**Kick-off: inline servo gearmotor with timing pulley and angle bracket**

Our customers build belt axes and indexing conveyors and want a complete drive unit to bolt into their machines. We expect 300 a year.

**Duty**
- 28:1 reduction, 3,000 rpm motor, about 310 W, fed by the customer's 400 V inverter.
- At the output: 26 N m continuous, 55 N m rated while accelerating, 85 N m peak, reversing.
- 20,000 h at the belt pull that 55 N m makes, with no regreasing.
- Backlash at the output at most 10 arcmin.

**It must fit**
- An AT10 belt, 25 mm wide, moving 200 mm per output turn.
- The machine's four M8 threads, 46 mm across by 62 mm along the shaft. The shaft is 58 mm above that face, and the belt runs over the inner pair.
- Some customers use their own plate and pulley. For them the gearbox keeps our catalogue face: 52 h6 register, four M5 on a 62 mm circle, and a 16 k6 × 28 mm shaft end.
- Customers must be able to exchange the motor for any other with a square IEC FF100 flange and a 14 × 30 mm plain shaft.
- Existing M23 power and signal cables.

**Limits**
- 520 mm long, 110 mm wide and 155 mm above the foot, cable plugs included.
- Under 10 kg, so that one fitter can hold it in place.
- IP65, up to 40 °C, in dust and occasional spray. There is no cooling air.

**Cost**
This is a mid-priced product. Price matters, but customers leave us over lost accuracy and early bearing failures first.

**Making it**
We are a drive maker with our own turning, milling, gear cutting, grinding, winding and assembly. Foundries, moulders, sheet-metal shops, stampers, extruders, heat treaters, platers and the usual component distributors are within reach.

## Design

**From belt pull to gear teeth**

At AT10 pitch, 200 mm per turn means 20 teeth and a pitch radius of 31.8 mm. The rated 55 N m is therefore 1,730 N of belt pull, the 85 N m peak is 2,670 N and the continuous 26 N m is 820 N. All of it hangs on a 16 mm shaft end, ahead of the mounting face. That overhang, more than the torque, will shape the gearbox.

A single planetary stage of 28:1 needs a ring with 27 times the sun's teeth. With an 18-tooth sun at module 0.6 the ring would be 486 × 0.6 = 292 mm across, and I have 110 mm. So I take two stages, 7:1 and 4:1, both in a 108-tooth ring. The 4:1 stage goes at the output. Its planets sit at a radius of 21.6 mm, so each of the three pins carries 55 / (3 × 0.0216) = 850 N. With 7:1 at the output the radius would be 18.9 mm and the load 970 N, on a sun of half the diameter.

Because both stages share a tooth count, one broach can cut both sets of ring teeth in a single pass through a 47 mm steel sleeve of 42CrMo4. I nitride it instead of quenching it, to keep it round. Only this section of the drum is steel. The housings on either side are turned from 6061, because in steel the front one alone would weigh about 1 kg instead of 0.36. Eight M4 screws clamp the stack: 8 × 4 kN × 0.12 × 40 mm = 154 N m of friction, against the 85 N m that the front seam passes at the peak.

The output planets' pins are held at both ends, in a cage made in one piece with the shaft. On overhung pins the planets would tilt by 0.38 mrad at rated load. That is 7 µm across an 18 mm face, where the sun mesh has only 10 µm of backlash. The input stage carries 240 N per pin on 10 mm faces, so there overhung pins on a simple disc are enough. The second sun floats: its pilot bearing has 0.1 mm of room in the shaft, so the sun centres itself between its planets and they share the load.

Suns and planets are 16MnCr5, hobbed, case-hardened and honed. I will have to buy in the honing.

**Holding an overhung belt**

The front bearing's outer ring could stand out 5 mm and be the 52 mm register itself. Then no lip seal would fit between bearing and pulley, and the nose would miss IP65. So the bearings sit 10 mm further back, and an aluminium ring pressed in ahead of them holds the seal and is the register. This costs bearing life, 26,000 h instead of 40,000 h, but 20,000 h are enough. The planet carrier begins 2 mm behind the rear bearing, so I cannot spread the pair. What I can choose is the direction of contact.

Two 7205 B angular contact bearings back to back support the shaft at points 49 mm apart, the front one 27 mm behind the belt's middle. The front bearing then takes (27 + 49) / 49 = 1.55 times the belt load, or 2.7 kN at 1,730 N. Face to face, the same bearings would support it only 15 mm apart. The loaded one would take 3.9 times the pull, 6.7 kN, and last under 2,000 h. Back to back wins. A shim under the shaft's circlip, picked at assembly, sets about 1 kN of preload.

The shaft end is the next limit. At the peak, bending at its root is 2,670 N × 22.5 mm / 402 mm³ = 149 MPa, with 106 MPa of torsion. I give the root a 1.6 mm radius and the pulley's bore a 1.8 mm chamfer to clear it. A keyway would cut into a section that has nothing to spare, and would add play when the belt reverses. A keyless locking bush rated at 155 N m holds the pulley instead.

The pulley is turned from toothed 6061 bar, with two flanges held by rolled lips. The bracket is milled from rolled S235 angle to 9 mm. Two welded plates would need the same milling after the weld had pulled them. The belt pulls straight above the inner pair of foot bolts, and its tight strand may run over the top of the pulley. At the peak one bolt then takes up to 2,670 × (58 + 31.8) / 46 = 5.2 kN. An M8 of class 8.8 bears that easily, with a proof load of 21 kN, but the model doesn't name the class yet.

**A motor that comes off**

The motor must give 85 / (28 × 0.96) + 0.035 = 3.2 N m at the peak, where 0.035 N m is input drag. Held at 1 N m it gives 0.965 × 28 × 0.96 = 26 N m at the output. A rotor 35 mm across and 40 mm long does that at about 13 kPa of shear in the air gap, which I judge reasonable without a fan. The winding could push 3.8 N m, so the inverter must be capped at 5.3 A to protect the gears. In braking the losses add to the motor's torque, so there the cap must be 85 × 0.96 / 28 − 0.035 = 2.88 N m, or 4.7 A.

The stator is 80 laminations, 24,000 a year, for which I plan a progressive die; whether it pays is still to be costed. The stack is skewed by one slot pitch against cogging and shrunk into an extruded housing, which carries the heat out. Castings would need patterns and the same machining afterwards, so at 300 a year the other motor housings are turned and milled from stock. Feedback is a resolver, which puts no electronics in the hot motor.

For motor exchange, a slit hub with one M5 screw closes a slit bush onto the plain 14 mm shaft. The screw is reached through a plugged hole. There is one on each side of the adapter flange, so it can be reached from whichever side the machine leaves open. The first sun is pressed into this hub and stays with the gearbox when the motor leaves.

The M23 sockets are angled and point toward the pulley, so plugs and cables lie over the unit. Straight upward, an 82 mm plug on the connector plate would stand at 186 mm. Pointing rearward, the signal plug would end at 505 mm and leave 15 mm for its cable to bend. Inside, the power leads run under the connector plate. The resolver and thermistor leads plug in under the rear cover, so that end can be serviced without disturbing the winding.

**Putting it together**

The output planets slide sideways into the shaft's windows and their pins are pressed in. The rear bearing goes into the housing, then the shaft, the front bearing, the shim, the circlip and the register ring with its seal. Ring section, input carrier, grease, adapter housing and flange follow from behind. The motor is built and its resolver zeroed separately. It slides home, its four M6 screws are tightened, then the clamp. Bracket and pulley come last. The inner foot bolts must be in their holes before the pulley goes on, because it leaves only about 23 mm above the foot for a bolt 30 mm long. The model has only one of the four foot bolts so far.

**Against the brief**

- Ratio and speed: met, 28:1 and 107 rpm.
- Torque: 26, 55 and 85 N m met by calculation in the motor; heating at 40 °C to be tested. In the gearbox the clamped seam holds 154 N m and the locking bush 155 N m, but the strength of the gear teeth isn't shown and must be worked out before release. The belt's ten teeth in mesh pass 1,800 N continuously, only 4% more than 55 N m needs, so the belt's maker must confirm that figure at 107 rpm. The peak's 2,670 N is above that, so short peaks on the belt are to be tested. With 865 N a strand, the slack one is empty at 1,730 N and the belt can jump beyond 55 N m, so the peak is missed there. Before release the buyer must say whether the inverter may be capped at 55 / 85 of its limits, about 3.4 A driving and 3.0 A braking, where this belt is used. The model still has only the 5.3 A limit, and none for braking.
- Supply: met, 400 V and about 310 W.
- Life: the front output bearing reaches (14.8 / 2.68)³ = 168 million turns, or 26,000 h, with each belt strand set to 865 N. That would meet 20,000 h, but the sum leaves out the 1 kN of preload, and 9% more load uses up the margin. The life with preload has to be calculated before release. A customer who tensions for the full peak, 1,335 N a strand, gets only about 7,000 h and misses it. The manual therefore gives 865 N a strand. Gears, needle cages, the other bearings, seals and grease life are to be tested.
- Backlash: 3.6 arcmin in the teeth and 2 in the needles; about 7 in all with the loosest needle fits. Met on paper, to be measured.
- Size: met, 469 × 99 × 140 mm.
- Mass: met, estimated at 7.2 kg; the steel in the gearbox may add up to a kilogram.
- Foot, belt, catalogue face, motor flange and M23 cables: met. A customer's own pulley needs the same 1.8 mm chamfer if it seats on the collar.
- IP65: output and motor each have a lip seal for it, to be tested. With the bearings set back for the output's seal, the rear one takes 27 / 49 = 0.55 of the belt pull instead of 0.35, so the carrier yields more to the belt. Whether the ring gear's backlash still leaves it room must be checked before release.
- Cost: not costed.

My greatest concern is fatigue at the shaft's root. I estimate a factor of about 1.2 with the belt set for the peak and 85 N m reversing, so that goes on the test rig first. The locking bush's edge, 4 mm further forward, notches the shaft too, under 2,670 × 18.5 / 402 = 123 MPa of bending and the full torque. It isn't in that factor, and I must work it out before the shaft is released.

design.py (build123d, millimetres) builds the pieces and their assembly, and ends with product, the parts list, where each made piece names the folder of its shop programs. Its other words: bodies: what moves as one, the first standing still; joins: how the copies of a body hold; joints: a tree, each at 0 in the pose drawn; couples: gears, screws, belts and cables; cables: drawn only; order: each copy with the way it comes from, and how far; show: about six seconds of the product at work; stands: false if it is held, hung or bolted down; mounted: what a wall, door or bench holds; planet: wheels on a carrier; part_of: the larger machine; in_place: wound, tied or threaded where it sits; carries: the load of its use; yearly: how many are made in a year; spec: the ratings, loads, sizes and flows of such a product; drives: what moves each axis; tolerances: datums, sizes and fits that matter, by piece. Part 1 of 3:

FILE: design.py
"""Inline servo gearmotor, 28:1, with an AT10 timing pulley and an angle bracket."""
import math

from build123d import *


# Round pieces are built along their own z, from their front face. Names that end in _X are
# stations along the drive's axis, from the gearbox's mounting face toward the motor.

# ---- Edges, fits and threads
BREAK, LEAD_IN, SEAL_LEAD_IN = 0.3, 0.5, 0.8
SLIP, REGISTER_PLAY, PRESS, BOND = 0.03, 0.07, 0.03, 0.1  # on the diameter, taken on the shaft or the hole
TIGHT_PRESS, SUN_PRESS = 0.04, 0.06  # the rotor core and the overhung input pins; the second sun. All sit in reamed H7 holes
SEAT_GRIP, RING_GRIP, SEAL_GRIP = 0.01, 0.02, 0.2  # k5 journals and M7 bores; the N7 bore of the output bearings; a lip seal's rubber jacket
CLOSE_SLIP = 0.01  # a pilot or the ring gear's register, which slides in by hand
SUN_FLOAT = 0.1  # round the pilot bearing, which takes the end thrust and lets the second sun centre itself between its planets
STATOR_GRIP, STATOR_BAND = 0.09, [-0.015, 0.07]  # the housing is shrunk on at 180 C; the blanking die wears toward the band's top
PITCH = {3: 0.5, 4: 0.7, 5: 0.8, 6: 1, 8: 1.25, 10: 1}  # M10 is the fine thread M10x1
TAP_DRILL = {3: 2.5, 4: 3.3, 5: 4.2, 6: 5, 8: 6.8, 10: 9}
CLEARANCE = {3: 3.4, 4: 4.5, 5: 5.5, 6: 6.6, 8: 9}
COUNTERBORE = {3: 6, 4: 7.5, 5: 9.5}
HEAD = {3: (5.5, 2.5), 4: (7, 3), 5: (8.5, 4), 6: (10, 5)}  # ISO 4762, class 12.9: diameter, key
DRILL_POINT, TAP_RUN_OUT = 140, 2

# ---- Bearings (bore, outside, width), retaining rings (seat, groove, thickness, groove width, radial width), seals
OUTPUT_BEARING, CONTACT_ANGLE = (25, 52, 15), 40  # angular contact, 7205 B to DIN 628-1, with a contact seal on each side
INNER_SHOULDERS, OUTER_SHOULDERS, BEARING_SEAL_T = (36, 31.5), (45.5, 41.5), 1  # its rings' diameters outboard and inboard of the balls
PILOT_BEARING, FRONT_BEARING, REAR_BEARING = (8, 16, 5), (15, 35, 11), (12, 28, 8)  # sealed on both sides, clearance C3
INPUT_BEARING, INPUT_BALLS = (17, 35, 10), 10  # open, so that the gear grease reaches the input seal's lip
OUTPUT_JOURNAL, INPUT_JOURNAL, FRONT_JOURNAL, REAR_JOURNAL = (sizes[0] + SEAT_GRIP for sizes in (OUTPUT_BEARING, INPUT_BEARING, FRONT_BEARING, REAR_BEARING))
PILOT_JOURNAL = PILOT_BEARING[0] + SEAT_GRIP / 2
RING_52, RING_35 = (52, 55, 2, 2.15, 4.5), (35, 37, 1.5, 1.6, 3.4)  # DIN 472
RING_25, RING_17, RING_15 = (25, 23.9, 1.2, 1.3, 3), (17, 16.2, 1, 1.1, 2.3), (15, 14.3, 1, 1.1, 2.2)  # DIN 471
OUTPUT_SEAL, INPUT_SEAL, MOTOR_SEAL = (25, 35, 7), (20, 40, 7), (15, 30, 7)  # DIN 3760, on induction-hardened and ground tracks
O_RING_CORD, O_GROOVE_DEPTH, O_GROOVE_WIDTH, O_GROOVE_FROM = 1.5, 1.2, 2, 1.5
O_RING_BORE, COVER_O_RING_BORE = 69.5, 63.5

# ---- Angle bracket
AXIS_HEIGHT = 58
BRACKET_WIDTH, BRACKET_HEIGHT, FOOT_LENGTH, BRACKET_WALL = 90, 116, 114, 9
BRACKET_ROOT, BRACKET_CORNER, BRACKET_CORNER_R = 12, 11, 6
BRACKET_RECESS_D, BRACKET_SEAT = 74, 5
FOOT_HOLE_SPAN, FOOT_HOLE_OUT, FOOT_BOLT_OUT = 46, 93, 31  # 4 x M8 into the machine
FOOT_BOLT_LENGTH = 25
FOOT_Z = 5  # the machine's face; the foot bolt's tip reaches down to z = 0
AXIS_Z = FOOT_Z + AXIS_HEIGHT

# ---- Pulley: 20 teeth AT10 (ISO 17396) for a 25 mm belt, whose ten teeth in mesh pass 1800 N
BELT_PITCH, PULLEY_TEETH, PULLEY_D = 10, 20, 61.8
GROOVE_FLOOR, GROOVE_DEPTH, GROOVE_FLANK, GROOVE_ROOT_R, GROOVE_TIP_R = 5.4, 2.35, 25, 0.5, 1.2  # the belt's tooth is 5 wide at its tip
PULLEY_LENGTH, PULLEY_HUB_D, PULLEY_HUB, PULLEY_FACE = 49, 46, 10, 30
BELT_FLANGE_D, BELT_FLANGE_T, BELT_FLANGE_SEAT_D, BELT_FLANGE_BEVEL = 69, 1.5, 52, 0.6
LIP_D, LIP_T = 53.2, 0.7  # rolled over each belt flange
PULLEY_BORE, PULLEY_BORE_DEPTH = 32, 45
LOCKING_BUSH_LENGTH, LOCKING_BUSH_CIRCLE, LOCKING_BUSH_SCREWS = 24, 24.5, 8

# ---- Gearbox housing
NOSE_D, NOSE_LENGTH, DRUM_D, DRUM_X = 70, 38, 92, 44
NOSE_ROOT_R, DRUM_EDGE_R = 2, 1.5
RING_SECTION_X, ADAPTER_X, FLANGE_X, MOTOR_X = 66, 89, 125, 148
MOUNT_CIRCLE, MOUNT_THREAD = 62, 10  # 4 x M5
SPIGOT_D, SPIGOT_LENGTH = 72, 5  # H7/h6
RING_SPIGOT_D = SPIGOT_D - CLOSE_SLIP
# Eight M4 screws at 4 kN each hold the ring against 155 N m
HOUSING_SCREWS, HOUSING_SCREW_CIRCLE, HOUSING_SCREW_LENGTH, HOUSING_THREAD, HOUSING_SCREW_SINK = 8, 80, 60, 10, 7
# The ring section reaches into the output housing and has the teeth of both stages, so that one broach passes right through
RING_FRONT_X, RING_RELIEF_X, RING_RELIEF_D = 47, 69, 72
CARRIER_ROOM_D, CARRIER_ROOM_X = 64, 46
GREASE_ROOM, GREASE_ROOM_DEPTH = (45, 70), 19  # round the input bearing's boss
ADAPTER_RECESS, ADAPTER_LAND_D, ADAPTER_POCKET_D, ADAPTER_SPIGOT = 7, 31, 55, 3

# ---- Motor adapter flange
FLANGE_SIDE, FLANGE_CORNER, FLANGE_BORE = 93, 10, 60
FLANGE_SCREW_CIRCLE, FLANGE_SCREW_GRIP, FLANGE_SCREW_LENGTH, FLANGE_THREAD = 72, 10, 20, 12  # 4 x M5
MOTOR_SPIGOT_D, MOTOR_SPIGOT, MOTOR_RECESS, MOTOR_CIRCLE = 80, 3, 3.5, 100  # IEC 60072 flange FF100, 4 x M6
PLUG_HEAD_D, PLUG_HEAD, PLUG_LENGTH, PLUG_THREAD, PLUG_HOLE_DEPTH = 14, 3, 8, 10, 29  # DIN 908 M10x1
WITNESS_D, WITNESS_DEPTH, WITNESS_X, WITNESS_OFFSET = 2.5, 4, 137, -30

# ---- Gears: ratio (1 + 108 / 18) x (1 + 108 / 36) = 28
MODULE, PRESSURE_ANGLE, PLANETS = 0.6, 20, 3
# The ring is nitrided; suns and planets are case-hardened, honed with a slight crown and paired by size. Backlash at the
# output is 3.6 arcmin in the teeth and 2 in the needles; most of it lies at the ring, where the carrier needs room to yield to the belt.
TOOTH_THINNING, RING_THINNING = 0.005, 0.02
RING_TEETH, INPUT_SUN_TEETH, INPUT_PLANET_TEETH, OUTPUT_SUN_TEETH, OUTPUT_PLANET_TEETH = 108, 18, 45, 36, 36
INPUT_FACE, OUTPUT_FACE = 10, 18
INPUT_ORBIT = MODULE * (INPUT_SUN_TEETH + INPUT_PLANET_TEETH) / 2
OUTPUT_ORBIT = MODULE * (OUTPUT_SUN_TEETH + OUTPUT_PLANET_TEETH) / 2
INPUT_RATIO, OUTPUT_RATIO = 1 + RING_TEETH / INPUT_SUN_TEETH, 1 + RING_TEETH / OUTPUT_SUN_TEETH
RING_TIP_D, RING_ROOT_D = MODULE * (RING_TEETH - 1.5), MODULE * (RING_TEETH + 2.5)  # the tips are shortened to clear the planets' root fillets
PIN_D, NEEDLE_D, NEEDLES, OUTPUT_CAGE, INPUT_CAGE = 10, 1.5, 12, 16, 10  # needle cages K10x13
NEEDLE_PLAY = 0.01  # an H6 bore on an h5 pin
PLANET_BORE = PIN_D + 2 * NEEDLE_D + NEEDLE_PLAY
WASHER_D, WASHER_BORE, WASHER_T, END_PLAY = 16, 11, 1, 0.2
WASHER_RECESS_D, WASHER_RECESS = 16.2, 0.5  # keeps an output planet's washers in place while it slides into its window
PIN_HEAD_D, PIN_HEAD, PIN_ROOT_R, INPUT_PIN_HOLE_D = 15, 1.5, 0.5, 6.97  # an input pin is pressed home to its shoulder
INPUT_PIN_SHANK_D = INPUT_PIN_HOLE_D + TIGHT_PRESS
OUTPUT_PIN_LENGTH, OUTPUT_PIN_END_D, OUTPUT_PIN_END = 33, 10.5, 6  # its raceway passes freely through the rear cheek
PIN_NOSE_D, PIN_NOSE, PIN_VENT_D = 8.6, 2, 4  # an output pin stops on the floor of its hole in the front cheek
PLANET_ANGLES = [90 + 360 / PLANETS * k for k in range(PLANETS)]

# ---- Output shaft with its carrier
SHAFT_D, SHAFT_LENGTH, COLLAR_X, SHAFT_ROOT_R = 16, 28, -8, 1.6  # 16 k6 x 28
SHAFT_END_D, SHAFT_K6 = SHAFT_D + SEAT_GRIP / 2, [-0.004, 0.007]  # ISO 286, from the size as drawn
PULLEY_MOUTH = SHAFT_ROOT_R + 0.2  # the chamfer that clears the root, so that the pulley seats on the collar
SHAFT_THREAD = 12.5  # the M5 of centre hole DIN 332 DR, without its centring radius
SHAFT_TIP_X = COLLAR_X - SHAFT_LENGTH
REGISTER_RING_X, REGISTER_LAND_D, REGISTER_LAND, REGISTER_ROOM_D = -5, 32, 1, 42  # it holds the output seal and stands out as the 52 h6 spigot
OUTPUT_BEARING_X = 5
REGISTER_RING_LENGTH = OUTPUT_BEARING_X - REGISTER_RING_X  # it stops on the front bearing's outer ring
MIDDLE_RING_X = OUTPUT_BEARING_X + OUTPUT_BEARING[2]
INNER_BEARING_X = MIDDLE_RING_X + RING_52[2]
# The two angular contact bearings stand back to back on the circlip between their outer rings, so that their lines of contact spread
# toward the belt and toward the planets. The shim under the shaft's circlip is picked by thickness and preloads them with 1 kN
BEARING_SHIM = (25, 35, 0.3)
BEARING_SHIM_X = OUTPUT_BEARING_X - BEARING_SHIM[2]
SHAFT_RING_X = BEARING_SHIM_X - RING_25[2]
SHAFT_SHOULDER_D, SHAFT_SHOULDER_X = 31, INNER_BEARING_X + OUTPUT_BEARING[2]
CARRIER_D, CARRIER_X, WINDOW_X, CARRIER_END_X, CARRIER_BORE = 58, 39, 48, 74, 28
WINDOW = OUTPUT_FACE + 2 * (WASHER_T - WASHER_RECESS) + END_PLAY
WAIST_D, WINDOW_LEAD_IN = 57, 0.8
WINDOW_CUTTER_D, WINDOW_CUTTER_ORBIT = 54, 36.5
PILOT_BEARING_X, PILOT_RELIEF_D, PILOT_RELIEF = 42, 14, 2
OUTPUT_PLANET_X = WINDOW_X + (WINDOW - OUTPUT_FACE) / 2

# ---- Suns, input carrier and clamping hub
OUTPUT_SUN_X, OUTPUT_SUN_FACE, OUTPUT_SUN_SHANK_D, OUTPUT_SUN_SHANK, PILOT_SHOULDER_D = 48.5, 19, 18, 13, 10
INPUT_CARRIER_X = OUTPUT_SUN_X + OUTPUT_SUN_FACE
INPUT_CARRIER_HUB_D, INPUT_CARRIER_D, INPUT_DISC_X, INPUT_DISC = 25, 52, 75, 6
INPUT_RING_X, CARRIER_HOLE_D = 80, 10
INPUT_PLANET_X = INPUT_DISC_X + INPUT_DISC + WASHER_T + END_PLAY / 2
INPUT_PIN_LENGTH = INPUT_DISC + INPUT_FACE + 2 * WASHER_T + END_PLAY
INPUT_SUN_X, INPUT_SUN_FACE = 81.5, 13
SUN_PILOT_D, SUN_PILOT, SUN_SEAT_D, SUN_SEAT = 9, 14.5, 8, 7.5  # the press fit lies behind the bearing's journal, which so keeps its size
THRUST_PIP_D, CARRIER_FLOAT = 5, 0.4  # the input carrier floats between the pilot bearing and the first sun's hard face
HUB_X = INPUT_SUN_X + INPUT_SUN_FACE
INPUT_BEARING_X, INPUT_SEAL_X = 98, 112
HUB_NECK_D, HUB_NECK_X, SHAFT_ROOM_D, SHAFT_ROOM_X = 25, 120, 15, 117
CLAMP_D, CLAMP_X, HUB_END_X, HUB_BORE, BUSH_LENGTH = 50, 129, 142, 19, 20
CLAMP_SCREW_X, CLAMP_SCREW_OFFSET, CLAMP_SCREW_SEAT, CLAMP_SCREW_LENGTH = (CLAMP_X + HUB_END_X) / 2, 18, 6, 20  # M5
SLIT, SLIT_SAW_D, SLIT_SAW_OFFSET = 1.5, 63, 37
CROSS_SLIT_X, CROSS_SLIT_OFFSET = 127, 34  # frees the clamp's jaws from the neck
BALANCE_FLAT, BALANCE_ANGLE = 19.8, 205  # evens out the slit and the screw's seat, and is the jaws' hinge

# ---- Motor, outside
MOTOR_SIDE, MOTOR_CORNER = 73, 7
MOTOR_PLATE_SIDE, MOTOR_PLATE_CORNER, MOTOR_PLATE_T, MOTOR_SCREW_LENGTH = 88, 9, 5, 14
NECK_D, CONE_X, CONE_END_X, CONE_D, CONE_END_D = 70, 164, 177, 78, 95
HOUSING_X, SHIELD_X, SHIELD_END_X, MOTOR_END_X = 185, 274, 309, 355
GASKET_T, GASKET_GAP, GASKET_PLAY = 1.5, 1, 0.5  # closed-cell sponge, squeezed by a third until the screw collars meet metal
PLATE_COLLAR_D = 5.5
FRONT_FLANGE_X = MOTOR_X - MOTOR_SPIGOT
NAMEPLATE_X, NAMEPLATE_SIZE, NAMEPLATE_RISE, LABEL_T = 222.5, (57, 30), 2, 0.2
WARNING_X, WARNING_SIDE, WARNING_DROP = 267, 28, 3.5

# ---- Motor, inside
REGISTER, CORNER_VOID_D, CORNER_VOID_SPAN, BEARING_BOSS_D, FRONT_POCKET_X = 3, 7, 57.5, 43, 156
FRONT_RECESS_D, FRONT_LAND_D, FRONT_BEARING_X, FRONT_CAVITY_D, FRONT_CAVITY_X, SHIM_T = 56, 27, 157, 60, 172, 0.3
STATOR_D, STATOR_BORE, STATOR_X, LAMINATION_T, LAMINATIONS, HOUSING_BORE = 65, 36, 194, 0.5, 80, 63
STACK = LAMINATIONS * LAMINATION_T
SLOTS, SLOT_MOUTH, SLOT_TOP_R, SLOT_BOTTOM_R, TOOTH_WIDTH, SLOT_CORNER_R = 18, 2, 19, 27.5, 3.2, 0.8
SKEW = 360 / SLOTS  # the stack is twisted by one slot pitch, which cancels the cogging
LINER_PLAY = 0.07
WINDING_HEAD, WINDING_HEAD_D, WINDING_HEAD_BORE, WINDING_GAP = 14, 56, 39, 2
THERMISTOR_D, THERMISTOR_LENGTH, THERMISTOR_ANGLE = 3, 8, 150
POLES, CORE_FLATS, MAGNET_WIDTH, MAGNET_D, BANDAGE_D = 6, 25, 14.4, 34.4, 35  # each magnet lies on a flat, and its neighbours' edges keep it there
MOTOR_SHAFT_D, MOTOR_SHAFT_LENGTH, MOTOR_COLLAR_D, CORE_BORE, MOTOR_SHANK_D = 14, 30, 19, 16, 15
MOTOR_SHAFT_X = MOTOR_X - MOTOR_SHAFT_LENGTH
TIE_CIRCLE, TIE_ANGLE, TIE_LENGTH, TIE_SINK, TIE_THREAD = 74, 34, 100, 31, 8.5  # 4 x M4
REAR_BEARING_X, WAVE_GAP, SHIELD_LAND_D = 272, 2, 22
SHIELD_POCKET, SHIELD_WALL_X = (38, 56), 277
RESOLVER_ROOM_D, RESOLVER_ROOM_X = 56, 286.5  # open to the rear, and right under the signal socket
WAVE_WASHER, WAVE_STRIP, WAVE_SQUEEZE = (22.5, 27.5), 0.3, 0.2
COVER_BORE, COVER_SPIGOT, COVER_FLOOR = 66, 5, 2.5  # an O-ring on the spigot seals it, and all screws lie outside that
COVER_SCREW_SPAN, COVER_SCREW_LENGTH, COVER_SCREW_SINK, COVER_THREAD = 57, 45, 8, 8.5  # 4 x M4
RESOLVER_D, RESOLVER_BODY_D, RESOLVER_BORE, RESOLVER_ROTOR_D, RESOLVER_SEAT_D = 37, 33, 20.6, 20, 10  # size 15
RESOLVER_LENGTH, RESOLVER_FLANGE, RESOLVER_FLAT, MOTOR_SHAFT_END_X = 16, 3, 4.5, 313.5  # a flat clocks its rotor
CLAW_CIRCLE, CLAW_D, CLAW_T, CLAW_HEEL = 43, 9.6, 2, 0.5  # 3 x M3
CLAW_X = RESOLVER_ROOM_X + CLAW_HEEL  # the resolver's flange stands proud of the shield, so the claws press on it
RESOLVER_X = CLAW_X - RESOLVER_FLANGE
RESOLVER_ROTOR_X, RESOLVER_END_X = RESOLVER_X + 0.5, RESOLVER_X + RESOLVER_LENGTH + 1
LEAD_HOLE_D, LEAD_HOLE_R = 7, 23
RESOLVER_PLUG, THERMISTOR_PLUG, PLUG_DEPTH, HEADER_WALL = (8, 2.8, 7), (4, 2.8, 7), 4, 1  # both pass the bushes with their leads on
RESOLVER_HEADER_R, RESOLVER_HEADER, THERMISTOR_HEADER = 13, 4.5, 14
PEG_D, PEG_LENGTH, PEG_R = 3, 5, 23

# ---- Connector plate, sockets and plugs (M23)
PLATE_X, PLATE_SIZE, PLATE_T, PLATE_R = 228, (80, 54), 8, 5
PLATE_SCREW_SPAN, PLATE_SCREW_SINK, PLATE_THREAD = (70, 44), 2.5, 6.5  # 4 x M3
WIRE_ROOM, WIRE_ROOM_R, WIRE_ROOM_DEPTH = (66, 38), 6.5, 3
WIRE_HOLE_D, WIRE_HOLE_X, WIRE_HOLE_OFFSET = 10, 255, 11
WIRE_BUSH_WALL, WIRE_BUSH_RIM = 0.6, 0.5
HOUSING_BUSH, PLATE_BUSH, SIGNAL_BUSH, WALL_BUSH = (WIRE_HOLE_D, 9), (WIRE_HOLE_D, 5), (WIRE_HOLE_D, 12), (LEAD_HOLE_D, 9)  # hole, length
# Housing and plate each have an M4 earth screw; its serrated washer lies under the lug, on a milled face that is masked from paint
EARTH_X, EARTH_OFFSET, PLATE_EARTH_X, EARTH_PAD_D, EARTH_PAD_DEPTH = 253, -8, 224.5, 9, 0.3
LUG_T, LUG_REACH, EARTH_WASHER_T = 0.8, 11.5, 0.5
POWER_SOCKET_X, SIGNAL_SOCKET_X, SOCKET_OFFSET = 234, 292, 13
SOCKET_FLANGE, SOCKET_FLANGE_T, SOCKET_SCREW_SPAN, SOCKET_THREAD = 26, 3, 19.8, 6
SOCKET_RISE, SOCKET_REACH, SOCKET_BARREL_D, SOCKET_COLUMN_D, SOCKET_CROWN_R = 22.5, 23, 24, 22, 5
M23, M23_LENGTH, INSERT_D, INSERT_DEPTH, CONTACT_RISE = 23, 12, 17, 9, 18
POWER_PINS, SIGNAL_PINS = [(4.5, 4, 2)], [(6, 9, 1), (2, 3, 1)]  # radius, count, diameter
POWER_PLUG_LENGTH, SIGNAL_PLUG_LENGTH, GLAND_DEPTH = 82, 76, 25
POWER_CABLE_D, SIGNAL_CABLE_D, CABLE_STUB = 11, 10, 10
GLAND_MOUTH, GLAND_MOUTH_DEPTH = 3.5, 1  # the ring of seal that shows round the cable
MOTOR_TOP = AXIS_Z + MOTOR_SIDE / 2
PLATE_TOP = MOTOR_TOP + GASKET_GAP + PLATE_T

UP = (Align.CENTER, Align.CENTER, Align.MIN)
DOWN = (Align.CENTER, Align.CENTER, Align.MAX)


# ---- Patterns and sketches that several pieces share
def polar(radius, angle):
    return radius * math.cos(math.radians(angle)), radius * math.sin(math.radians(angle))


def bolt_circle(diameter, count, start=0):
    return [polar(diameter / 2, start + 360 / count * k) for k in range(count)]


def four_corners(x_span, y_span, x=0, y=0):
    return [(x + i * x_span / 2, y + j * y_span / 2) for i, j in ((1, 1), (-1, 1), (-1, -1), (1, -1))]


FOOT_HOLES = four_corners(FOOT_HOLE_OUT - FOOT_BOLT_OUT, FOOT_HOLE_SPAN, (FOOT_HOLE_OUT + FOOT_BOLT_OUT) / 2)
MOUNT_HOLES = bolt_circle(MOUNT_CIRCLE, 4)
HOUSING_HOLES = bolt_circle(HOUSING_SCREW_CIRCLE, HOUSING_SCREWS, 180 / HOUSING_SCREWS)
FLANGE_HOLES = bolt_circle(FLANGE_SCREW_CIRCLE, 4)
MOTOR_HOLES = bolt_circle(MOTOR_CIRCLE, 4, 45)
TIE_HOLES = four_corners(*polar(TIE_CIRCLE, TIE_ANGLE))
COVER_HOLES = four_corners(COVER_SCREW_SPAN, COVER_SCREW_SPAN)
CLAW_ANGLES = [60 + 120 * k for k in range(3)]
CLAW_HOLES = [polar(CLAW_CIRCLE / 2, angle) for angle in CLAW_ANGLES]
LEAD_HOLE, PEG_HOLE = polar(LEAD_HOLE_R, THERMISTOR_ANGLE), (0, PEG_R)
PLATE_HOLES = four_corners(*PLATE_SCREW_SPAN)
SOCKET_HOLES = four_corners(SOCKET_SCREW_SPAN, SOCKET_SCREW_SPAN)
OUTPUT_PIN_HOLES = [polar(OUTPUT_ORBIT, angle) for angle in PLANET_ANGLES]
CARRIER_HOLES = bolt_circle(2 * INPUT_ORBIT, PLANETS, PLANET_ANGLES[0] + 180 / PLANETS)
CORNER_VOIDS = four_corners(CORNER_VOID_SPAN, CORNER_VOID_SPAN)
INPUT_PIN_HOLES = [polar(INPUT_ORBIT, angle) for angle in PLANET_ANGLES]


def profile(outside, inside=None):
    """A turned piece's outside and inside, front to rear, from corners (diameter, z) or (diameter, z, chamfer)."""
    inside = inside or [(0, outside[0][1]), (0, outside[-1][1])]
    loop, sides = outside + inside[::-1], ([], [])
    for k, corner in enumerate(loop):
        here, points = Vector(corner[0] / 2, corner[1]), []
        for other in (loop[k - 1], loop[(k + 1) % len(loop)]) if len(corner) == 3 else ():
            point = here + (Vector(other[0] / 2, other[1]) - here).normalized() * corner[2]
            points.append((round(2 * point.X, 3), round(point.Y, 3)))
        sides[k >= len(outside)].extend(points or [corner])
    return sides[0], sides[1][::-1]


def half_section(outside, inside):
    with BuildSketch(Plane.XZ) as section:
        with BuildLine():
            Polyline([(d / 2, z) for d, z in outside + inside[::-1]], close=True)
        make_face()
    return section.sketch


def band(d0, d1, z, width):
    """The section of a groove or a plain ring."""
    return half_section([(max(d0, d1), z), (max(d0, d1), z + width)], [(min(d0, d1), z), (min(d0, d1), z + width)])


def o_groove(spigot_d, z):
    return band(spigot_d - 2 * O_GROOVE_DEPTH, spigot_d, z, O_GROOVE_WIDTH)


def circle_at(part, diameter, z):
    """The round edge of a turned piece at that corner of its profile."""
    return part.edges().filter_by(GeomType.CIRCLE).sort_by(lambda edge: abs(2 * edge.radius - diameter) + abs(edge.arc_center.Z - z))[0]


def cut_square(side, corner):
    """The corners of a square whose corners are cut at 45 degrees."""
    a, b = side / 2, side / 2 - corner
    return [(a, -b), (a, b), (b, a), (-b, a), (-a, b), (-a, -b), (-b, -a), (b, -a)]


def tooth_flank(teeth, root_d, tip_d, thickness, steps=2):
    """Radius and half angle of an involute tooth from the foot to the tip of its flank; thickness on the pitch circle."""
    base = MODULE * teeth / 2 * math.cos(math.radians(PRESSURE_ANGLE))
    involute = lambda r: math.tan(math.acos(base / r)) - math.acos(base / r)
    foot = max(base, root_d / 2)
    radii = [foot + (tip_d / 2 - foot) * k / steps for k in range(steps + 1)]
    return [(r, math.degrees(thickness / (MODULE * teeth) + involute(MODULE * teeth / 2) - involute(r))) for r in radii]


def toothed(teeth, root_d, flank, z=0):
    """A gear's outline, with a tooth on +x."""
    root, tip, step = root_d / 2, flank[-1], 360 / teeth
    edges = []
    for middle in (step * k for k in range(teeth)):
        for side in (-1, 1):
            edges.append(Edge.make_three_point_arc(*(polar(r, middle + side * half) for r, half in flank)))
            if flank[0][0] > root:
                edges.append(Edge.make_line(polar(root, middle + side * flank[0][1]), polar(flank[0][0], middle + side * flank[0][1])))
        edges.append(Edge.make_three_point_arc(*(polar(tip[0], middle + side * tip[1]) for side in (-1, 0, 1))))
        edges.append(Edge.make_three_point_arc(*(polar(root, middle + a) for a in (flank[0][1], step / 2, step - flank[0][1]))))
    with BuildSketch(Plane.XY.offset(z)) as gear:
        make_face(edges)
    return gear.sketch


def tip_d(teeth):
    return MODULE * (teeth + 2)


def tooth_gaps(teeth, z):
    """What the hob takes out of a blank."""
    blank_d, root_d = tip_d(teeth), MODULE * (teeth - 2.5)
    wheel = toothed(teeth, root_d, tooth_flank(teeth, root_d, blank_d + 0.1, math.pi * MODULE / 2 - TOOTH_THINNING))
    with BuildSketch(Plane.XY.offset(z)) as gaps:
        Circle(blank_d / 2 + 1)
        add(wheel, mode=Mode.SUBTRACT)
    return gaps.sketch


def ring_flank(steps=2):
    return tooth_flank(RING_TEETH, RING_TIP_D - 0.1, RING_ROOT_D, math.pi * MODULE / 2 + RING_THINNING, steps)


def tapped_hole(size, thread, drilled=None):
    """The room of a blind tapped hole, down from z = 0: thread, run-out and drill point."""
    drilled, core = drilled or thread + TAP_RUN_OUT, TAP_DRILL[size]
    point = core / 2 / math.tan(math.radians(DRILL_POINT / 2))
    section = half_section([(size, 0), (size, -thread), (core, -thread), (core, -drilled)], [(0, 0), (0, -drilled - point)])
    with BuildPart() as hole:
        revolve(section, Axis.Z)
    return hole.part


def on_front(holes):
    return [Location((x, y, 0), (180, 0, 0)) for x, y in holes]


def on_rear(holes, z):
    return [Location((x, y, z)) for x, y in holes]


def on_top(holes, side):
    """Places on the upper face (+y) of a square piece, from (across, z)."""
    return [Location((x, side / 2, z), (-90, 0, 0)) for x, z in holes]


# ---- Bracket and pulley
def make_bracket():
    """Cut from rolled angle; the origin is on the heel, and the foot points to +x."""
    with BuildPart() as bracket:
        with BuildSketch(Plane.XZ) as angle:
            Rectangle(FOOT_LENGTH, BRACKET_WALL, align=Align.MIN)
            Rectangle(BRACKET_WALL, BRACKET_HEIGHT, align=Align.MIN)
            fillet(angle.vertices().sort_by_distance((BRACKET_WALL, BRACKET_WALL, 0))[0], BRACKET_ROOT)
        extrude(amount=BRACKET_WIDTH / 2, both=True)
        chamfer(bracket.edges().filter_by(Axis.X).group_by(Axis.Z)[-1], BRACKET_CORNER)
        fillet(bracket.edges().filter_by(Axis.X).filter_by_position(Axis.Z, AXIS_HEIGHT, BRACKET_HEIGHT), BRACKET_CORNER_R)
        with Locations(Plane(origin=(BRACKET_WALL, 0, AXIS_HEIGHT), x_dir=(0, 1, 0), z_dir=(1, 0, 0))):
            CounterBoreHole(OUTPUT_BEARING[1] / 2, BRACKET_RECESS_D / 2, BRACKET_WALL - BRACKET_SEAT, BRACKET_WALL)
            with Locations(*MOUNT_HOLES):
                Hole(CLEARANCE[5] / 2, BRACKET_WALL)
        with Locations(Plane(origin=(LEAD_IN, 0, AXIS_HEIGHT), z_dir=(-1, 0, 0))):
            Cone(OUTPUT_BEARING[1] / 2, OUTPUT_BEARING[1] / 2 + LEAD_IN, LEAD_IN, align=UP, mode=Mode.SUBTRACT)
        with Locations(*on_rear(FOOT_HOLES, BRACKET_WALL)):
            Hole(CLEARANCE[8] / 2, BRACKET_WALL)
    return bracket.part


PULLEY_TEETH_Z = PULLEY_HUB + BELT_FLANGE_T


def pulley_profile(lip_d=LIP_D, lip_t=LIP_T):
    front, rear = PULLEY_TEETH_Z, PULLEY_TEETH_Z + PULLEY_FACE
    seat, back = BELT_FLANGE_SEAT_D - SLIP, rear + BELT_FLANGE_T
    lip_d = max(lip_d, seat)
    outside = [(PULLEY_HUB_D, 0, LEAD_IN), (PULLEY_HUB_D, PULLEY_HUB - lip_t), (lip_d, PULLEY_HUB - lip_t), (lip_d, PULLEY_HUB), (seat, PULLEY_HUB),
               (seat, front), (PULLEY_D, front), (PULLEY_D, rear), (seat, rear),
               (seat, back), (lip_d, back), (lip_d, back + lip_t), (PULLEY_HUB_D, back + lip_t), (PULLEY_HUB_D, PULLEY_LENGTH, LEAD_IN)]
    inside = [(PULLEY_BORE, 0, LEAD_IN), (PULLEY_BORE, PULLEY_BORE_DEPTH), (SHAFT_D + SLIP, PULLEY_BORE_DEPTH), (SHAFT_D + SLIP, PULLEY_LENGTH, PULLEY_MOUTH)]
    return profile(list(dict.fromkeys(outside)), inside)


def pulley_section():
    floor, height = PULLEY_D / 2 - GROOVE_DEPTH, GROOVE_DEPTH + 1
    mouth = GROOVE_FLOOR / 2 + height * math.tan(math.radians(GROOVE_FLANK))
    with BuildSketch() as section:
        Circle(PULLEY_D / 2)
        with PolarLocations(floor, PULLEY_TEETH):
            Polygon((0, -GROOVE_FLOOR / 2), (height, -mouth), (height, mouth), (0, GROOVE_FLOOR / 2), align=None, mode=Mode.SUBTRACT)
        roots, tips = section.vertices().group_by(lambda corner: round(math.hypot(corner.X, corner.Y)))
        fillet(roots, GROOVE_ROOT_R)
        fillet(tips, GROOVE_TIP_R)
    return section.sketch


def make_pulley(lip_d=LIP_D, lip_t=LIP_T):
    teeth = pulley_section()
    with BuildPart() as pulley:
        revolve(half_section(*pulley_profile(lip_d, lip_t)), Axis.Z)
        with BuildSketch(Plane.XY.offset(PULLEY_TEETH_Z)):
            Circle(BELT_FLANGE_D / 2)
            add(teeth, mode=Mode.SUBTRACT)
        extrude(amount=PULLEY_FACE, mode=Mode.SUBTRACT)
    return pulley.part


def belt_flange_profile():
    """z = 0 lies against the teeth; the bevel leads the belt in."""
    return profile([(PULLEY_D, 0), (BELT_FLANGE_D, BELT_FLANGE_BEVEL), (BELT_FLANGE_D, BELT_FLANGE_T)],
                   [(BELT_FLANGE_SEAT_D, 0, BREAK), (BELT_FLANGE_SEAT_D, BELT_FLANGE_T)])


def make_belt_flange():
    with BuildPart() as flange:
        revolve(half_section(*belt_flange_profile()), Axis.Z)
    return flange.part


# ---- Gearbox housing
def output_housing_profile():
    seat = OUTPUT_BEARING[1] - RING_GRIP
    return profile([(NOSE_D, 0, LEAD_IN), (NOSE_D, NOSE_LENGTH), (DRUM_D, DRUM_X), (DRUM_D, RING_SECTION_X, BREAK)],
                   [(seat, 0, LEAD_IN), (seat, NOSE_LENGTH, LEAD_IN), (CARRIER_ROOM_D, NOSE_LENGTH), (CARRIER_ROOM_D, CARRIER_ROOM_X),
                    (SPIGOT_D, CARRIER_ROOM_X), (SPIGOT_D, RING_SECTION_X, SEAL_LEAD_IN)])


HOUSING_BLENDS = {(NOSE_D, NOSE_LENGTH): NOSE_ROOT_R, (DRUM_D, DRUM_X): DRUM_EDGE_R}


def make_output_housing():
    mount_hole, screw_hole = tapped_hole(5, MOUNT_THREAD), tapped_hole(4, HOUSING_THREAD)
    with BuildPart() as housing:
        revolve(half_section(*output_housing_profile()), Axis.Z)
        for corner, radius in HOUSING_BLENDS.items():
            fillet(circle_at(housing, *corner), radius)
        revolve(band(RING_52[0] - 1, RING_52[1], MIDDLE_RING_X, RING_52[3]), Axis.Z, mode=Mode.SUBTRACT)
        with Locations(*on_front(MOUNT_HOLES)):
            add(mount_hole, mode=Mode.SUBTRACT)
        with Locations(*on_rear(HOUSING_HOLES, RING_SECTION_X)):
            add(screw_hole, mode=Mode.SUBTRACT)
    return housing.part


def register_ring_profile():
    spigot, seal, room = OUTPUT_BEARING[1], OUTPUT_SEAL[2], OUTPUT_SEAL[2] + REGISTER_LAND
    return profile([(spigot, 0, LEAD_IN), (spigot, REGISTER_RING_LENGTH, LEAD_IN)],
                   [(OUTPUT_SEAL[1], 0, LEAD_IN), (OUTPUT_SEAL[1], seal), (REGISTER_LAND_D, seal), (REGISTER_LAND_D, room),
                    (REGISTER_ROOM_D, room), (REGISTER_ROOM_D, REGISTER_RING_LENGTH)])


def make_register_ring():
    with BuildPart() as ring:
        revolve(half_section(*register_ring_profile()), Axis.Z)
    return ring.part


RING_BAND_Z, RING_BAND_END_Z = RING_SECTION_X - RING_FRONT_X, ADAPTER_X - RING_FRONT_X
RING_LENGTH, RING_RELIEF_Z, RING_RELIEF = RING_BAND_END_Z + SPIGOT_LENGTH, RING_RELIEF_X - RING_FRONT_X, INPUT_RING_X - RING_RELIEF_X
RING_GROOVES_Z = (RING_BAND_Z - O_GROOVE_FROM - O_GROOVE_WIDTH, RING_BAND_END_Z + O_GROOVE_FROM)


def ring_section_profile():
    spigot = RING_SPIGOT_D
    return profile([(spigot, 0, LEAD_IN), (spigot, RING_BAND_Z), (DRUM_D, RING_BAND_Z, BREAK), (DRUM_D, RING_BAND_END_Z, BREAK), (spigot, RING_BAND_END_Z), (spigot, RING_LENGTH, LEAD_IN)],
                   [(RING_TIP_D, 0), (RING_TIP_D, RING_LENGTH)])


def make_ring_section():
    with BuildPart() as ring:
        revolve(half_section(*ring_section_profile()), Axis.Z)
        for z in RING_GROOVES_Z:
            revolve(o_groove(SPIGOT_D, z), Axis.Z, mode=Mode.SUBTRACT)
        revolve(band(RING_TIP_D, RING_RELIEF_D, RING_RELIEF_Z, RING_RELIEF), Axis.Z, mode=Mode.SUBTRACT)
        with Locations(*on_rear(HOUSING_HOLES, RING_BAND_END_Z)):
            Hole(CLEARANCE[4] / 2)
        extrude(toothed(RING_TEETH, RING_TIP_D - 0.1, ring_flank()), RING_LENGTH, mode=Mode.SUBTRACT)
    return ring.part


ADAPTER_LENGTH = FLANGE_X - ADAPTER_X
ADAPTER_GROOVE_Z = INPUT_BEARING_X + INPUT_BEARING[2] - ADAPTER_X


def adapter_housing_profile():
    bearing, seal, end = INPUT_BEARING_X - ADAPTER_X, INPUT_SEAL_X - ADAPTER_X, ADAPTER_LENGTH + ADAPTER_SPIGOT
    seat = INPUT_BEARING[1] - SEAT_GRIP
    return profile([(DRUM_D, 0, BREAK), (DRUM_D, ADAPTER_LENGTH, BREAK), (FLANGE_BORE - SLIP, ADAPTER_LENGTH), (FLANGE_BORE - SLIP, end, LEAD_IN)],
                   [(SPIGOT_D, 0, SEAL_LEAD_IN), (SPIGOT_D, ADAPTER_RECESS), (ADAPTER_LAND_D, ADAPTER_RECESS), (ADAPTER_LAND_D, bearing),
                    (seat, bearing), (seat, seal, LEAD_IN), (INPUT_SEAL[1], seal), (INPUT_SEAL[1], seal + INPUT_SEAL[2], LEAD_IN),
                    (ADAPTER_POCKET_D, seal + INPUT_SEAL[2]), (ADAPTER_POCKET_D, end)])


def make_adapter_housing():
    screw_hole = tapped_hole(5, FLANGE_THREAD)
    with BuildPart() as housing:
        revolve(half_section(*adapter_housing_profile()), Axis.Z)
        revolve(band(RING_35[0] - 1, RING_35[1], ADAPTER_GROOVE_Z, RING_35[3]), Axis.Z, mode=Mode.SUBTRACT)
        revolve(band(*GREASE_ROOM, 0, GREASE_ROOM_DEPTH), Axis.Z, mode=Mode.SUBTRACT)
        with Locations(*on_rear(HOUSING_HOLES, ADAPTER_LENGTH)):
            CounterBoreHole(CLEARANCE[4] / 2, COUNTERBORE[4] / 2, HOUSING_SCREW_SINK)
        with Locations(*on_rear(FLANGE_HOLES, ADAPTER_LENGTH)):
            add(screw_hole, mode=Mode.SUBTRACT)
    return housing.part


FLANGE_T = MOTOR_X - FLANGE_X
PLUG_PLACES = [Rot(0, 0, 90 * k) * on_top([(CLAMP_SCREW_OFFSET, CLAMP_SCREW_X - FLANGE_X)], FLANGE_SIDE)[0] for k in range(4)]
WITNESS_PLACE = on_top([(WITNESS_OFFSET, WITNESS_X - FLANGE_X)], FLANGE_SIDE)[0]


def make_adapter_flange():
    plug_hole = tapped_hole(10, PLUG_THREAD, PLUG_HOLE_DEPTH)
    floor = FLANGE_T - MOTOR_RECESS
    bore = profile([(FLANGE_BORE + 2 * LEAD_IN, 0), (FLANGE_BORE, LEAD_IN), (FLANGE_BORE, floor), (MOTOR_SPIGOT_D, floor),
                    (MOTOR_SPIGOT_D, FLANGE_T - LEAD_IN), (MOTOR_SPIGOT_D + 2 * LEAD_IN, FLANGE_T)])
    with BuildPart() as flange:
        with BuildSketch():
            Polygon(*cut_square(FLANGE_SIDE, FLANGE_CORNER), align=None)
        extrude(amount=FLANGE_T)
        chamfer(flange.edges().filter_by(Plane.XY), BREAK)
        revolve(half_section(*bore), Axis.Z, mode=Mode.SUBTRACT)
        with Locations(*on_rear(FLANGE_HOLES, FLANGE_T)):
            CounterBoreHole(CLEARANCE[5] / 2, COUNTERBORE[5] / 2, FLANGE_T - FLANGE_SCREW_GRIP)
        with Locations(*on_rear(MOTOR_HOLES, FLANGE_T)):
            Hole(6 / 2)
        with Locations(*PLUG_PLACES):
            add(plug_hole, mode=Mode.SUBTRACT)
        with Locations(WITNESS_PLACE):
            Hole(WITNESS_D / 2, WITNESS_DEPTH)
    return flange.part


# ---- Gearbox, turning pieces
def output_shaft_profile():
    z = lambda x: x - SHAFT_TIP_X
    journal, pilot, floor = OUTPUT_JOURNAL, PILOT_BEARING[1] + SUN_FLOAT, z(PILOT_BEARING_X - PILOT_RELIEF)
    track = OUTPUT_SEAL[0] - SLIP  # the front bearing passes over the seal's track without marking it
    return profile([(SHAFT_END_D, 0, SEAL_LEAD_IN), (SHAFT_END_D, SHAFT_LENGTH), (track, SHAFT_LENGTH, LEAD_IN), (track, z(BEARING_SHIM_X)),
                    (journal, z(BEARING_SHIM_X)), (journal, z(SHAFT_SHOULDER_X)),
                    (SHAFT_SHOULDER_D, z(SHAFT_SHOULDER_X)), (SHAFT_SHOULDER_D, z(CARRIER_X)), (CARRIER_D, z(CARRIER_X), LEAD_IN),
                    (CARRIER_D, z(WINDOW_X) - WINDOW_LEAD_IN), (WAIST_D, z(WINDOW_X)), (WAIST_D, z(WINDOW_X) + WINDOW),
                    (CARRIER_D, z(WINDOW_X) + WINDOW + WINDOW_LEAD_IN), (CARRIER_D, z(CARRIER_END_X), LEAD_IN)],
                   [(0, 0), (0, floor), (PILOT_RELIEF_D, floor), (PILOT_RELIEF_D, z(PILOT_BEARING_X)), (pilot, z(PILOT_BEARING_X)), (pilot, z(WINDOW_X), BREAK),
                    (CARRIER_BORE, z(WINDOW_X)), (CARRIER_BORE, z(CARRIER_END_X), LEAD_IN)])


SHAFT_GROOVE_Z = SHAFT_RING_X - SHAFT_TIP_X  # the circlip bears on the groove's front wall


def make_output_shaft():
    centre_hole = tapped_hole(5, SHAFT_THREAD)
    with BuildPart() as shaft:
        revolve(half_section(*output_shaft_profile()), Axis.Z)
        fillet(shaft.edges().filter_by(GeomType.CIRCLE).sort_by_distance((SHAFT_END_D / 2, 0, SHAFT_LENGTH))[0], SHAFT_ROOT_R)
        revolve(band(RING_25[1], RING_25[0] + 1, SHAFT_GROOVE_Z, RING_25[3]), Axis.Z, mode=Mode.SUBTRACT)
        with Locations(*on_front([(0, 0)])):
            add(centre_hole, mode=Mode.SUBTRACT)
        with BuildSketch(Plane.XY.offset(WINDOW_X - SHAFT_TIP_X)):
            with PolarLocations(WINDOW_CUTTER_ORBIT, PLANETS, PLANET_ANGLES[0]):
                Circle(WINDOW_CUTTER_D / 2)
        extrude(amount=WINDOW, mode=Mode.SUBTRACT)
        with Locations(*on_rear(OUTPUT_PIN_HOLES, CARRIER_END_X - SHAFT_TIP_X)):
            CounterSinkHole((OUTPUT_PIN_END_D - PRESS) / 2, OUTPUT_PIN_END_D / 2 + BREAK, CARRIER_END_X - WINDOW_X - WINDOW / 2, 90)
            Hole((PIN_D - PRESS) / 2, OUTPUT_PIN_LENGTH)
            Hole(PIN_VENT_D / 2, CARRIER_END_X - CARRIER_X)
    return shaft.part


def planet_profile(teeth, face, recess=0):
    bore = [(PLANET_BORE, recess, BREAK), (PLANET_BORE, face - recess, BREAK)]
    if recess:
        bore = [(WASHER_RECESS_D, 0), (WASHER_RECESS_D, recess), *bore, (WASHER_RECESS_D, face - recess), (WASHER_RECESS_D, face)]
    return profile([(tip_d(teeth), 0, BREAK), (tip_d(teeth), face, BREAK)], bore)


def make_planet(teeth, face, recess=0):
    with BuildPart() as planet:
        revolve(half_section(*planet_profile(teeth, face, recess)), Axis.Z)
        extrude(tooth_gaps(teeth, 0), face, mode=Mode.SUBTRACT)
    return planet.part


def make_output_planet():
    return make_planet(OUTPUT_PLANET_TEETH, OUTPUT_FACE, WASHER_RECESS)


def make_input_planet():
    return make_planet(INPUT_PLANET_TEETH, INPUT_FACE)


def output_pin_profile():
    step = OUTPUT_PIN_LENGTH - OUTPUT_PIN_END
    return profile([(PIN_NOSE_D, 0), (PIN_D, PIN_NOSE), (PIN_D, step - LEAD_IN), (OUTPUT_PIN_END_D, step), (OUTPUT_PIN_END_D, OUTPUT_PIN_LENGTH, LEAD_IN)])


def make_output_pin():
    with BuildPart() as pin:
        revolve(half_section(*output_pin_profile()), Axis.Z)
    return pin.part


def input_pin_profile():
    return profile([(INPUT_PIN_SHANK_D, 0, LEAD_IN), (INPUT_PIN_SHANK_D, INPUT_DISC), (PIN_D, INPUT_DISC, BREAK), (PIN_D, INPUT_PIN_LENGTH),
                    (PIN_HEAD_D, INPUT_PIN_LENGTH), (PIN_HEAD_D, INPUT_PIN_LENGTH + PIN_HEAD)])


def make_input_pin():
    with BuildPart() as pin:
        revolve(half_section(*input_pin_profile()), Axis.Z)
        fillet([circle_at(pin, INPUT_PIN_SHANK_D, INPUT_DISC), circle_at(pin, PIN_D, INPUT_PIN_LENGTH)], PIN_ROOT_R)
    return pin.part


def make_thrust_washer():
    with BuildPart() as washer:
        with BuildSketch():
            Circle(WASHER_D / 2)
            Circle(WASHER_BORE / 2, mode=Mode.SUBTRACT)
        extrude(amount=WASHER_T)
    return washer.part


OUTPUT_SUN_Z, OUTPUT_SUN_LENGTH = OUTPUT_SUN_X - PILOT_BEARING_X, INPUT_SUN_X - CARRIER_FLOAT - PILOT_BEARING_X

def output_sun_profile():
    pilot, width = PILOT_JOURNAL, PILOT_BEARING[2]
    rear, blank, shank = OUTPUT_SUN_Z + OUTPUT_SUN_FACE, tip_d(OUTPUT_SUN_TEETH), OUTPUT_SUN_SHANK_D + SUN_PRESS
    return profile([(pilot, 0, LEAD_IN), (pilot, width), (PILOT_SHOULDER_D, width), (PILOT_SHOULDER_D, OUTPUT_SUN_Z),
                    (blank, OUTPUT_SUN_Z, BREAK), (blank, rear, BREAK), (shank, rear), (shank, rear + OUTPUT_SUN_SHANK, LEAD_IN),
                    (THRUST_PIP_D, rear + OUTPUT_SUN_SHANK), (THRUST_PIP_D, OUTPUT_SUN_LENGTH)])


def make_output_sun():
    with BuildPart() as sun:
        revolve(half_section(*output_sun_profile()), Axis.Z)
        extrude(tooth_gaps(OUTPUT_SUN_TEETH, OUTPUT_SUN_Z), OUTPUT_SUN_FACE, mode=Mode.SUBTRACT)
    return sun.part


INPUT_DISC_Z = INPUT_DISC_X - INPUT_CARRIER_X


def input_carrier_profile():
    end = INPUT_DISC_Z + INPUT_DISC
    return profile([(INPUT_CARRIER_HUB_D, 0, LEAD_IN), (INPUT_CARRIER_HUB_D, INPUT_DISC_Z), (INPUT_CARRIER_D, INPUT_DISC_Z, BREAK), (INPUT_CARRIER_D, end, BREAK)],
                   [(OUTPUT_SUN_SHANK_D, 0, LEAD_IN), (OUTPUT_SUN_SHANK_D, end)])


def make_input_carrier():
    with BuildPart() as carrier:
        revolve(half_section(*input_carrier_profile()), Axis.Z)
        with Locations(*on_rear(INPUT_PIN_HOLES, INPUT_DISC_Z + INPUT_DISC)):
            CounterSinkHole(INPUT_PIN_HOLE_D / 2, INPUT_PIN_SHANK_D / 2 + PIN_ROOT_R, INPUT_DISC, 90)
        with Locations(*on_rear(CARRIER_HOLES, INPUT_DISC_Z + INPUT_DISC)):
            Hole(CARRIER_HOLE_D / 2)
    return carrier.part


def input_sun_profile():
    blank, pilot, seat, step = tip_d(INPUT_SUN_TEETH), SUN_PILOT_D - CLOSE_SLIP, SUN_SEAT_D + PRESS, INPUT_SUN_FACE + SUN_PILOT
    return profile([(blank, 0, LEAD_IN), (blank, INPUT_SUN_FACE), (pilot, INPUT_SUN_FACE), (pilot, step - 2 * LEAD_IN), (seat, step - LEAD_IN), (seat, step + SUN_SEAT, LEAD_IN)])


def make_input_sun():
    with BuildPart() as sun:
        revolve(half_section(*input_sun_profile()), Axis.Z)
        extrude(tooth_gaps(INPUT_SUN_TEETH, 0), INPUT_SUN_FACE, mode=Mode.SUBTRACT)
    return sun.part


HUB_LENGTH, HUB_GROOVE_Z = HUB_END_X - HUB_X, INPUT_BEARING_X - RING_17[3] - HUB_X


def clamping_hub_profile():
    z = lambda x: x - HUB_X
    journal, track, shoulder, floor = INPUT_JOURNAL, INPUT_SEAL[0], z(INPUT_BEARING_X + INPUT_BEARING[2]), HUB_LENGTH - BUSH_LENGTH
    return profile([(journal, 0, LEAD_IN), (journal, shoulder), (track, shoulder, LEAD_IN), (track, z(HUB_NECK_X)), (HUB_NECK_D, z(HUB_NECK_X), LEAD_IN),
                    (HUB_NECK_D, z(CLAMP_X)), (CLAMP_D, z(CLAMP_X), LEAD_IN), (CLAMP_D, HUB_LENGTH, LEAD_IN)],
                   [(SUN_PILOT_D, 0, LEAD_IN), (SUN_PILOT_D, SUN_PILOT), (SUN_SEAT_D, SUN_PILOT + LEAD_IN), (SUN_SEAT_D, z(SHAFT_ROOM_X)),
                    (SHAFT_ROOM_D, z(SHAFT_ROOM_X)), (SHAFT_ROOM_D, floor), (HUB_BORE, floor), (HUB_BORE, HUB_LENGTH, LEAD_IN)])


CLAMP_SCREW_PLACE = Location((CLAMP_SCREW_OFFSET, CLAMP_SCREW_SEAT, CLAMP_SCREW_X - HUB_X), (-90, 0, 0))


def make_clamping_hub():
    with BuildPart() as hub:
        revolve(half_section(*clamping_hub_profile()), Axis.Z)
        revolve(band(RING_17[1], RING_17[0] + 1, HUB_GROOVE_Z, RING_17[3]), Axis.Z, mode=Mode.SUBTRACT)
        with Locations(CLAMP_SCREW_PLACE):
            with Locations((-COUNTERBORE[5] / 2, 0)):
                Box(CLAMP_D, CLAMP_D, CLAMP_D, align=(Align.MIN, Align.CENTER, Align.MIN), mode=Mode.SUBTRACT)
            Cylinder(CLEARANCE[5] / 2, CLAMP_SCREW_SEAT, align=DOWN, mode=Mode.SUBTRACT)
            Cylinder(5 / 2, CLAMP_D, align=DOWN, mode=Mode.SUBTRACT)
        with BuildSketch(Plane.XZ):
            with Locations((SLIT_SAW_OFFSET, HUB_LENGTH)):
                Circle(SLIT_SAW_D / 2)
        extrude(amount=SLIT / 2, both=True, mode=Mode.SUBTRACT)
        with Locations((CROSS_SLIT_OFFSET, 0, CROSS_SLIT_X - HUB_X)):
            Cylinder(SLIT_SAW_D / 2, SLIT, align=UP, mode=Mode.SUBTRACT)
        with PolarLocations(BALANCE_FLAT, 1, BALANCE_ANGLE):
            Box(CLAMP_D, CLAMP_D, HUB_LENGTH, align=(Align.MIN, Align.CENTER, Align.MIN), mode=Mode.SUBTRACT)
    return hub.part


def slit_bush_profile():
    return profile([(HUB_BORE - SLIP, 0, LEAD_IN), (HUB_BORE - SLIP, BUSH_LENGTH, BREAK)], [(MOTOR_SHAFT_D, 0), (MOTOR_SHAFT_D, BUSH_LENGTH, LEAD_IN)])


def make_slit_bush():
    with BuildPart() as bush:
        revolve(half_section(*slit_bush_profile()), Axis.Z)
        Box(HUB_BORE, SLIT, BUSH_LENGTH, align=(Align.MIN, Align.CENTER, Align.MIN), mode=Mode.SUBTRACT)
    return bush.part


# ---- Motor
FRONT_GROOVE_Z = FRONT_BEARING_X + FRONT_BEARING[2] + SHIM_T - FRONT_FLANGE_X


def front_flange_profile():
    """As turned, before the squares are cut."""
    z = lambda x: x - FRONT_FLANGE_X
    blank, plate, end = MOTOR_CIRCLE + 14, MOTOR_SPIGOT + MOTOR_PLATE_T, z(HOUSING_X) + REGISTER
    seal, bearing = MOTOR_SEAL[1], FRONT_BEARING[1] - SEAT_GRIP
    return profile([(MOTOR_SPIGOT_D - SLIP, 0, LEAD_IN), (MOTOR_SPIGOT_D - SLIP, MOTOR_SPIGOT), (blank, MOTOR_SPIGOT), (blank, plate), (NECK_D, plate), (NECK_D, z(CONE_X)),
                    (CONE_D, z(CONE_X)), (CONE_END_D, z(CONE_END_X)), (CONE_END_D, z(HOUSING_X)), (STATOR_D - REGISTER_PLAY, z(HOUSING_X)), (STATOR_D - REGISTER_PLAY, end, LEAD_IN)],
                   [(FRONT_RECESS_D, 0), (FRONT_RECESS_D, MOTOR_SPIGOT), (seal, MOTOR_SPIGOT, LEAD_IN), (seal, MOTOR_SPIGOT + MOTOR_SEAL[2]),
                    (FRONT_LAND_D, MOTOR_SPIGOT + MOTOR_SEAL[2]), (FRONT_LAND_D, z(FRONT_BEARING_X)), (bearing, z(FRONT_BEARING_X)),
                    (bearing, z(FRONT_CAVITY_X), LEAD_IN), (FRONT_CAVITY_D, z(FRONT_CAVITY_X)), (FRONT_CAVITY_D, end)])


def make_front_flange():
    tie_hole = tapped_hole(4, TIE_THREAD)
    plate, rear = MOTOR_SPIGOT + MOTOR_PLATE_T, HOUSING_X - FRONT_FLANGE_X
    with BuildPart() as flange:
        with BuildSketch():
            Polygon(*cut_square(MOTOR_PLATE_SIDE, MOTOR_PLATE_CORNER), align=None)
        extrude(amount=plate)
        with BuildSketch():
            Polygon(*cut_square(MOTOR_SIDE, MOTOR_CORNER), align=None)
        extrude(amount=rear + REGISTER)
        revolve(half_section(*front_flange_profile()), Axis.Z, mode=Mode.INTERSECT)
        revolve(band(RING_35[0] - 1, RING_35[1], FRONT_GROOVE_Z, RING_35[3]), Axis.Z, mode=Mode.SUBTRACT)
        revolve(band(BEARING_BOSS_D, FRONT_CAVITY_D, FRONT_POCKET_X - FRONT_FLANGE_X, FRONT_CAVITY_X - FRONT_POCKET_X), Axis.Z, mode=Mode.SUBTRACT)
        with Locations(*on_rear(MOTOR_HOLES, plate)):
            Hole(CLEARANCE[6] / 2, MOTOR_PLATE_T)
        with Locations(*on_rear(TIE_HOLES, rear)):
            add(tie_hole, mode=Mode.SUBTRACT)
    return flange.part


HOUSING_LENGTH = SHIELD_X - HOUSING_X
HOUSING_PLATE_HOLES = [(y, PLATE_X - HOUSING_X + x) for x, y in PLATE_HOLES]
WIRE_HOLE, EARTH_HOLE = (WIRE_HOLE_OFFSET, WIRE_HOLE_X - HOUSING_X), (EARTH_OFFSET, EARTH_X - HOUSING_X)


def motor_housing_bore():
    shoulder = STATOR_X + STACK - HOUSING_X
    return [(STATOR_D + 2 * LEAD_IN, 0), (STATOR_D, LEAD_IN), (STATOR_D, shoulder), (HOUSING_BORE, shoulder),
            (HOUSING_BORE, HOUSING_LENGTH - LEAD_IN), (HOUSING_BORE + 2 * LEAD_IN, HOUSING_LENGTH)]


def make_motor_housing():
    screw_hole = tapped_hole(3, PLATE_THREAD)
    with BuildPart() as housing:
        with BuildSketch():
            Polygon(*cut_square(MOTOR_SIDE, MOTOR_CORNER), align=None)
            with Locations(*TIE_HOLES):
                Circle(CLEARANCE[4] / 2, mode=Mode.SUBTRACT)
            with Locations(*CORNER_VOIDS):
                Circle(CORNER_VOID_D / 2, mode=Mode.SUBTRACT)
        extrude(amount=HOUSING_LENGTH)
        revolve(half_section(*profile(motor_housing_bore())), Axis.Z, mode=Mode.SUBTRACT)
        with Locations(*on_top(HOUSING_PLATE_HOLES, MOTOR_SIDE)):
            add(screw_hole, mode=Mode.SUBTRACT)
        with Locations(*on_top([WIRE_HOLE], MOTOR_SIDE)):
            Hole(WIRE_HOLE_D / 2, MOTOR_SIDE / 4)
        with Locations(*on_top([EARTH_HOLE], MOTOR_SIDE)):
            CounterBoreHole(4 / 2, EARTH_PAD_D / 2, EARTH_PAD_DEPTH, MOTOR_SIDE / 4)
    return housing.part


def slot_corners(inset=0):
    """A stator slot on +x, between teeth of even width."""
    half = math.radians(180 / SLOTS)
    width = lambda r: r * math.tan(half) - (TOOTH_WIDTH / 2 + inset) / math.cos(half)
    top, bottom = SLOT_TOP_R + inset, SLOT_BOTTOM_R - inset
    return [(top, -width(top)), (bottom, -width(bottom)), (bottom, width(bottom)), (top, width(top))]
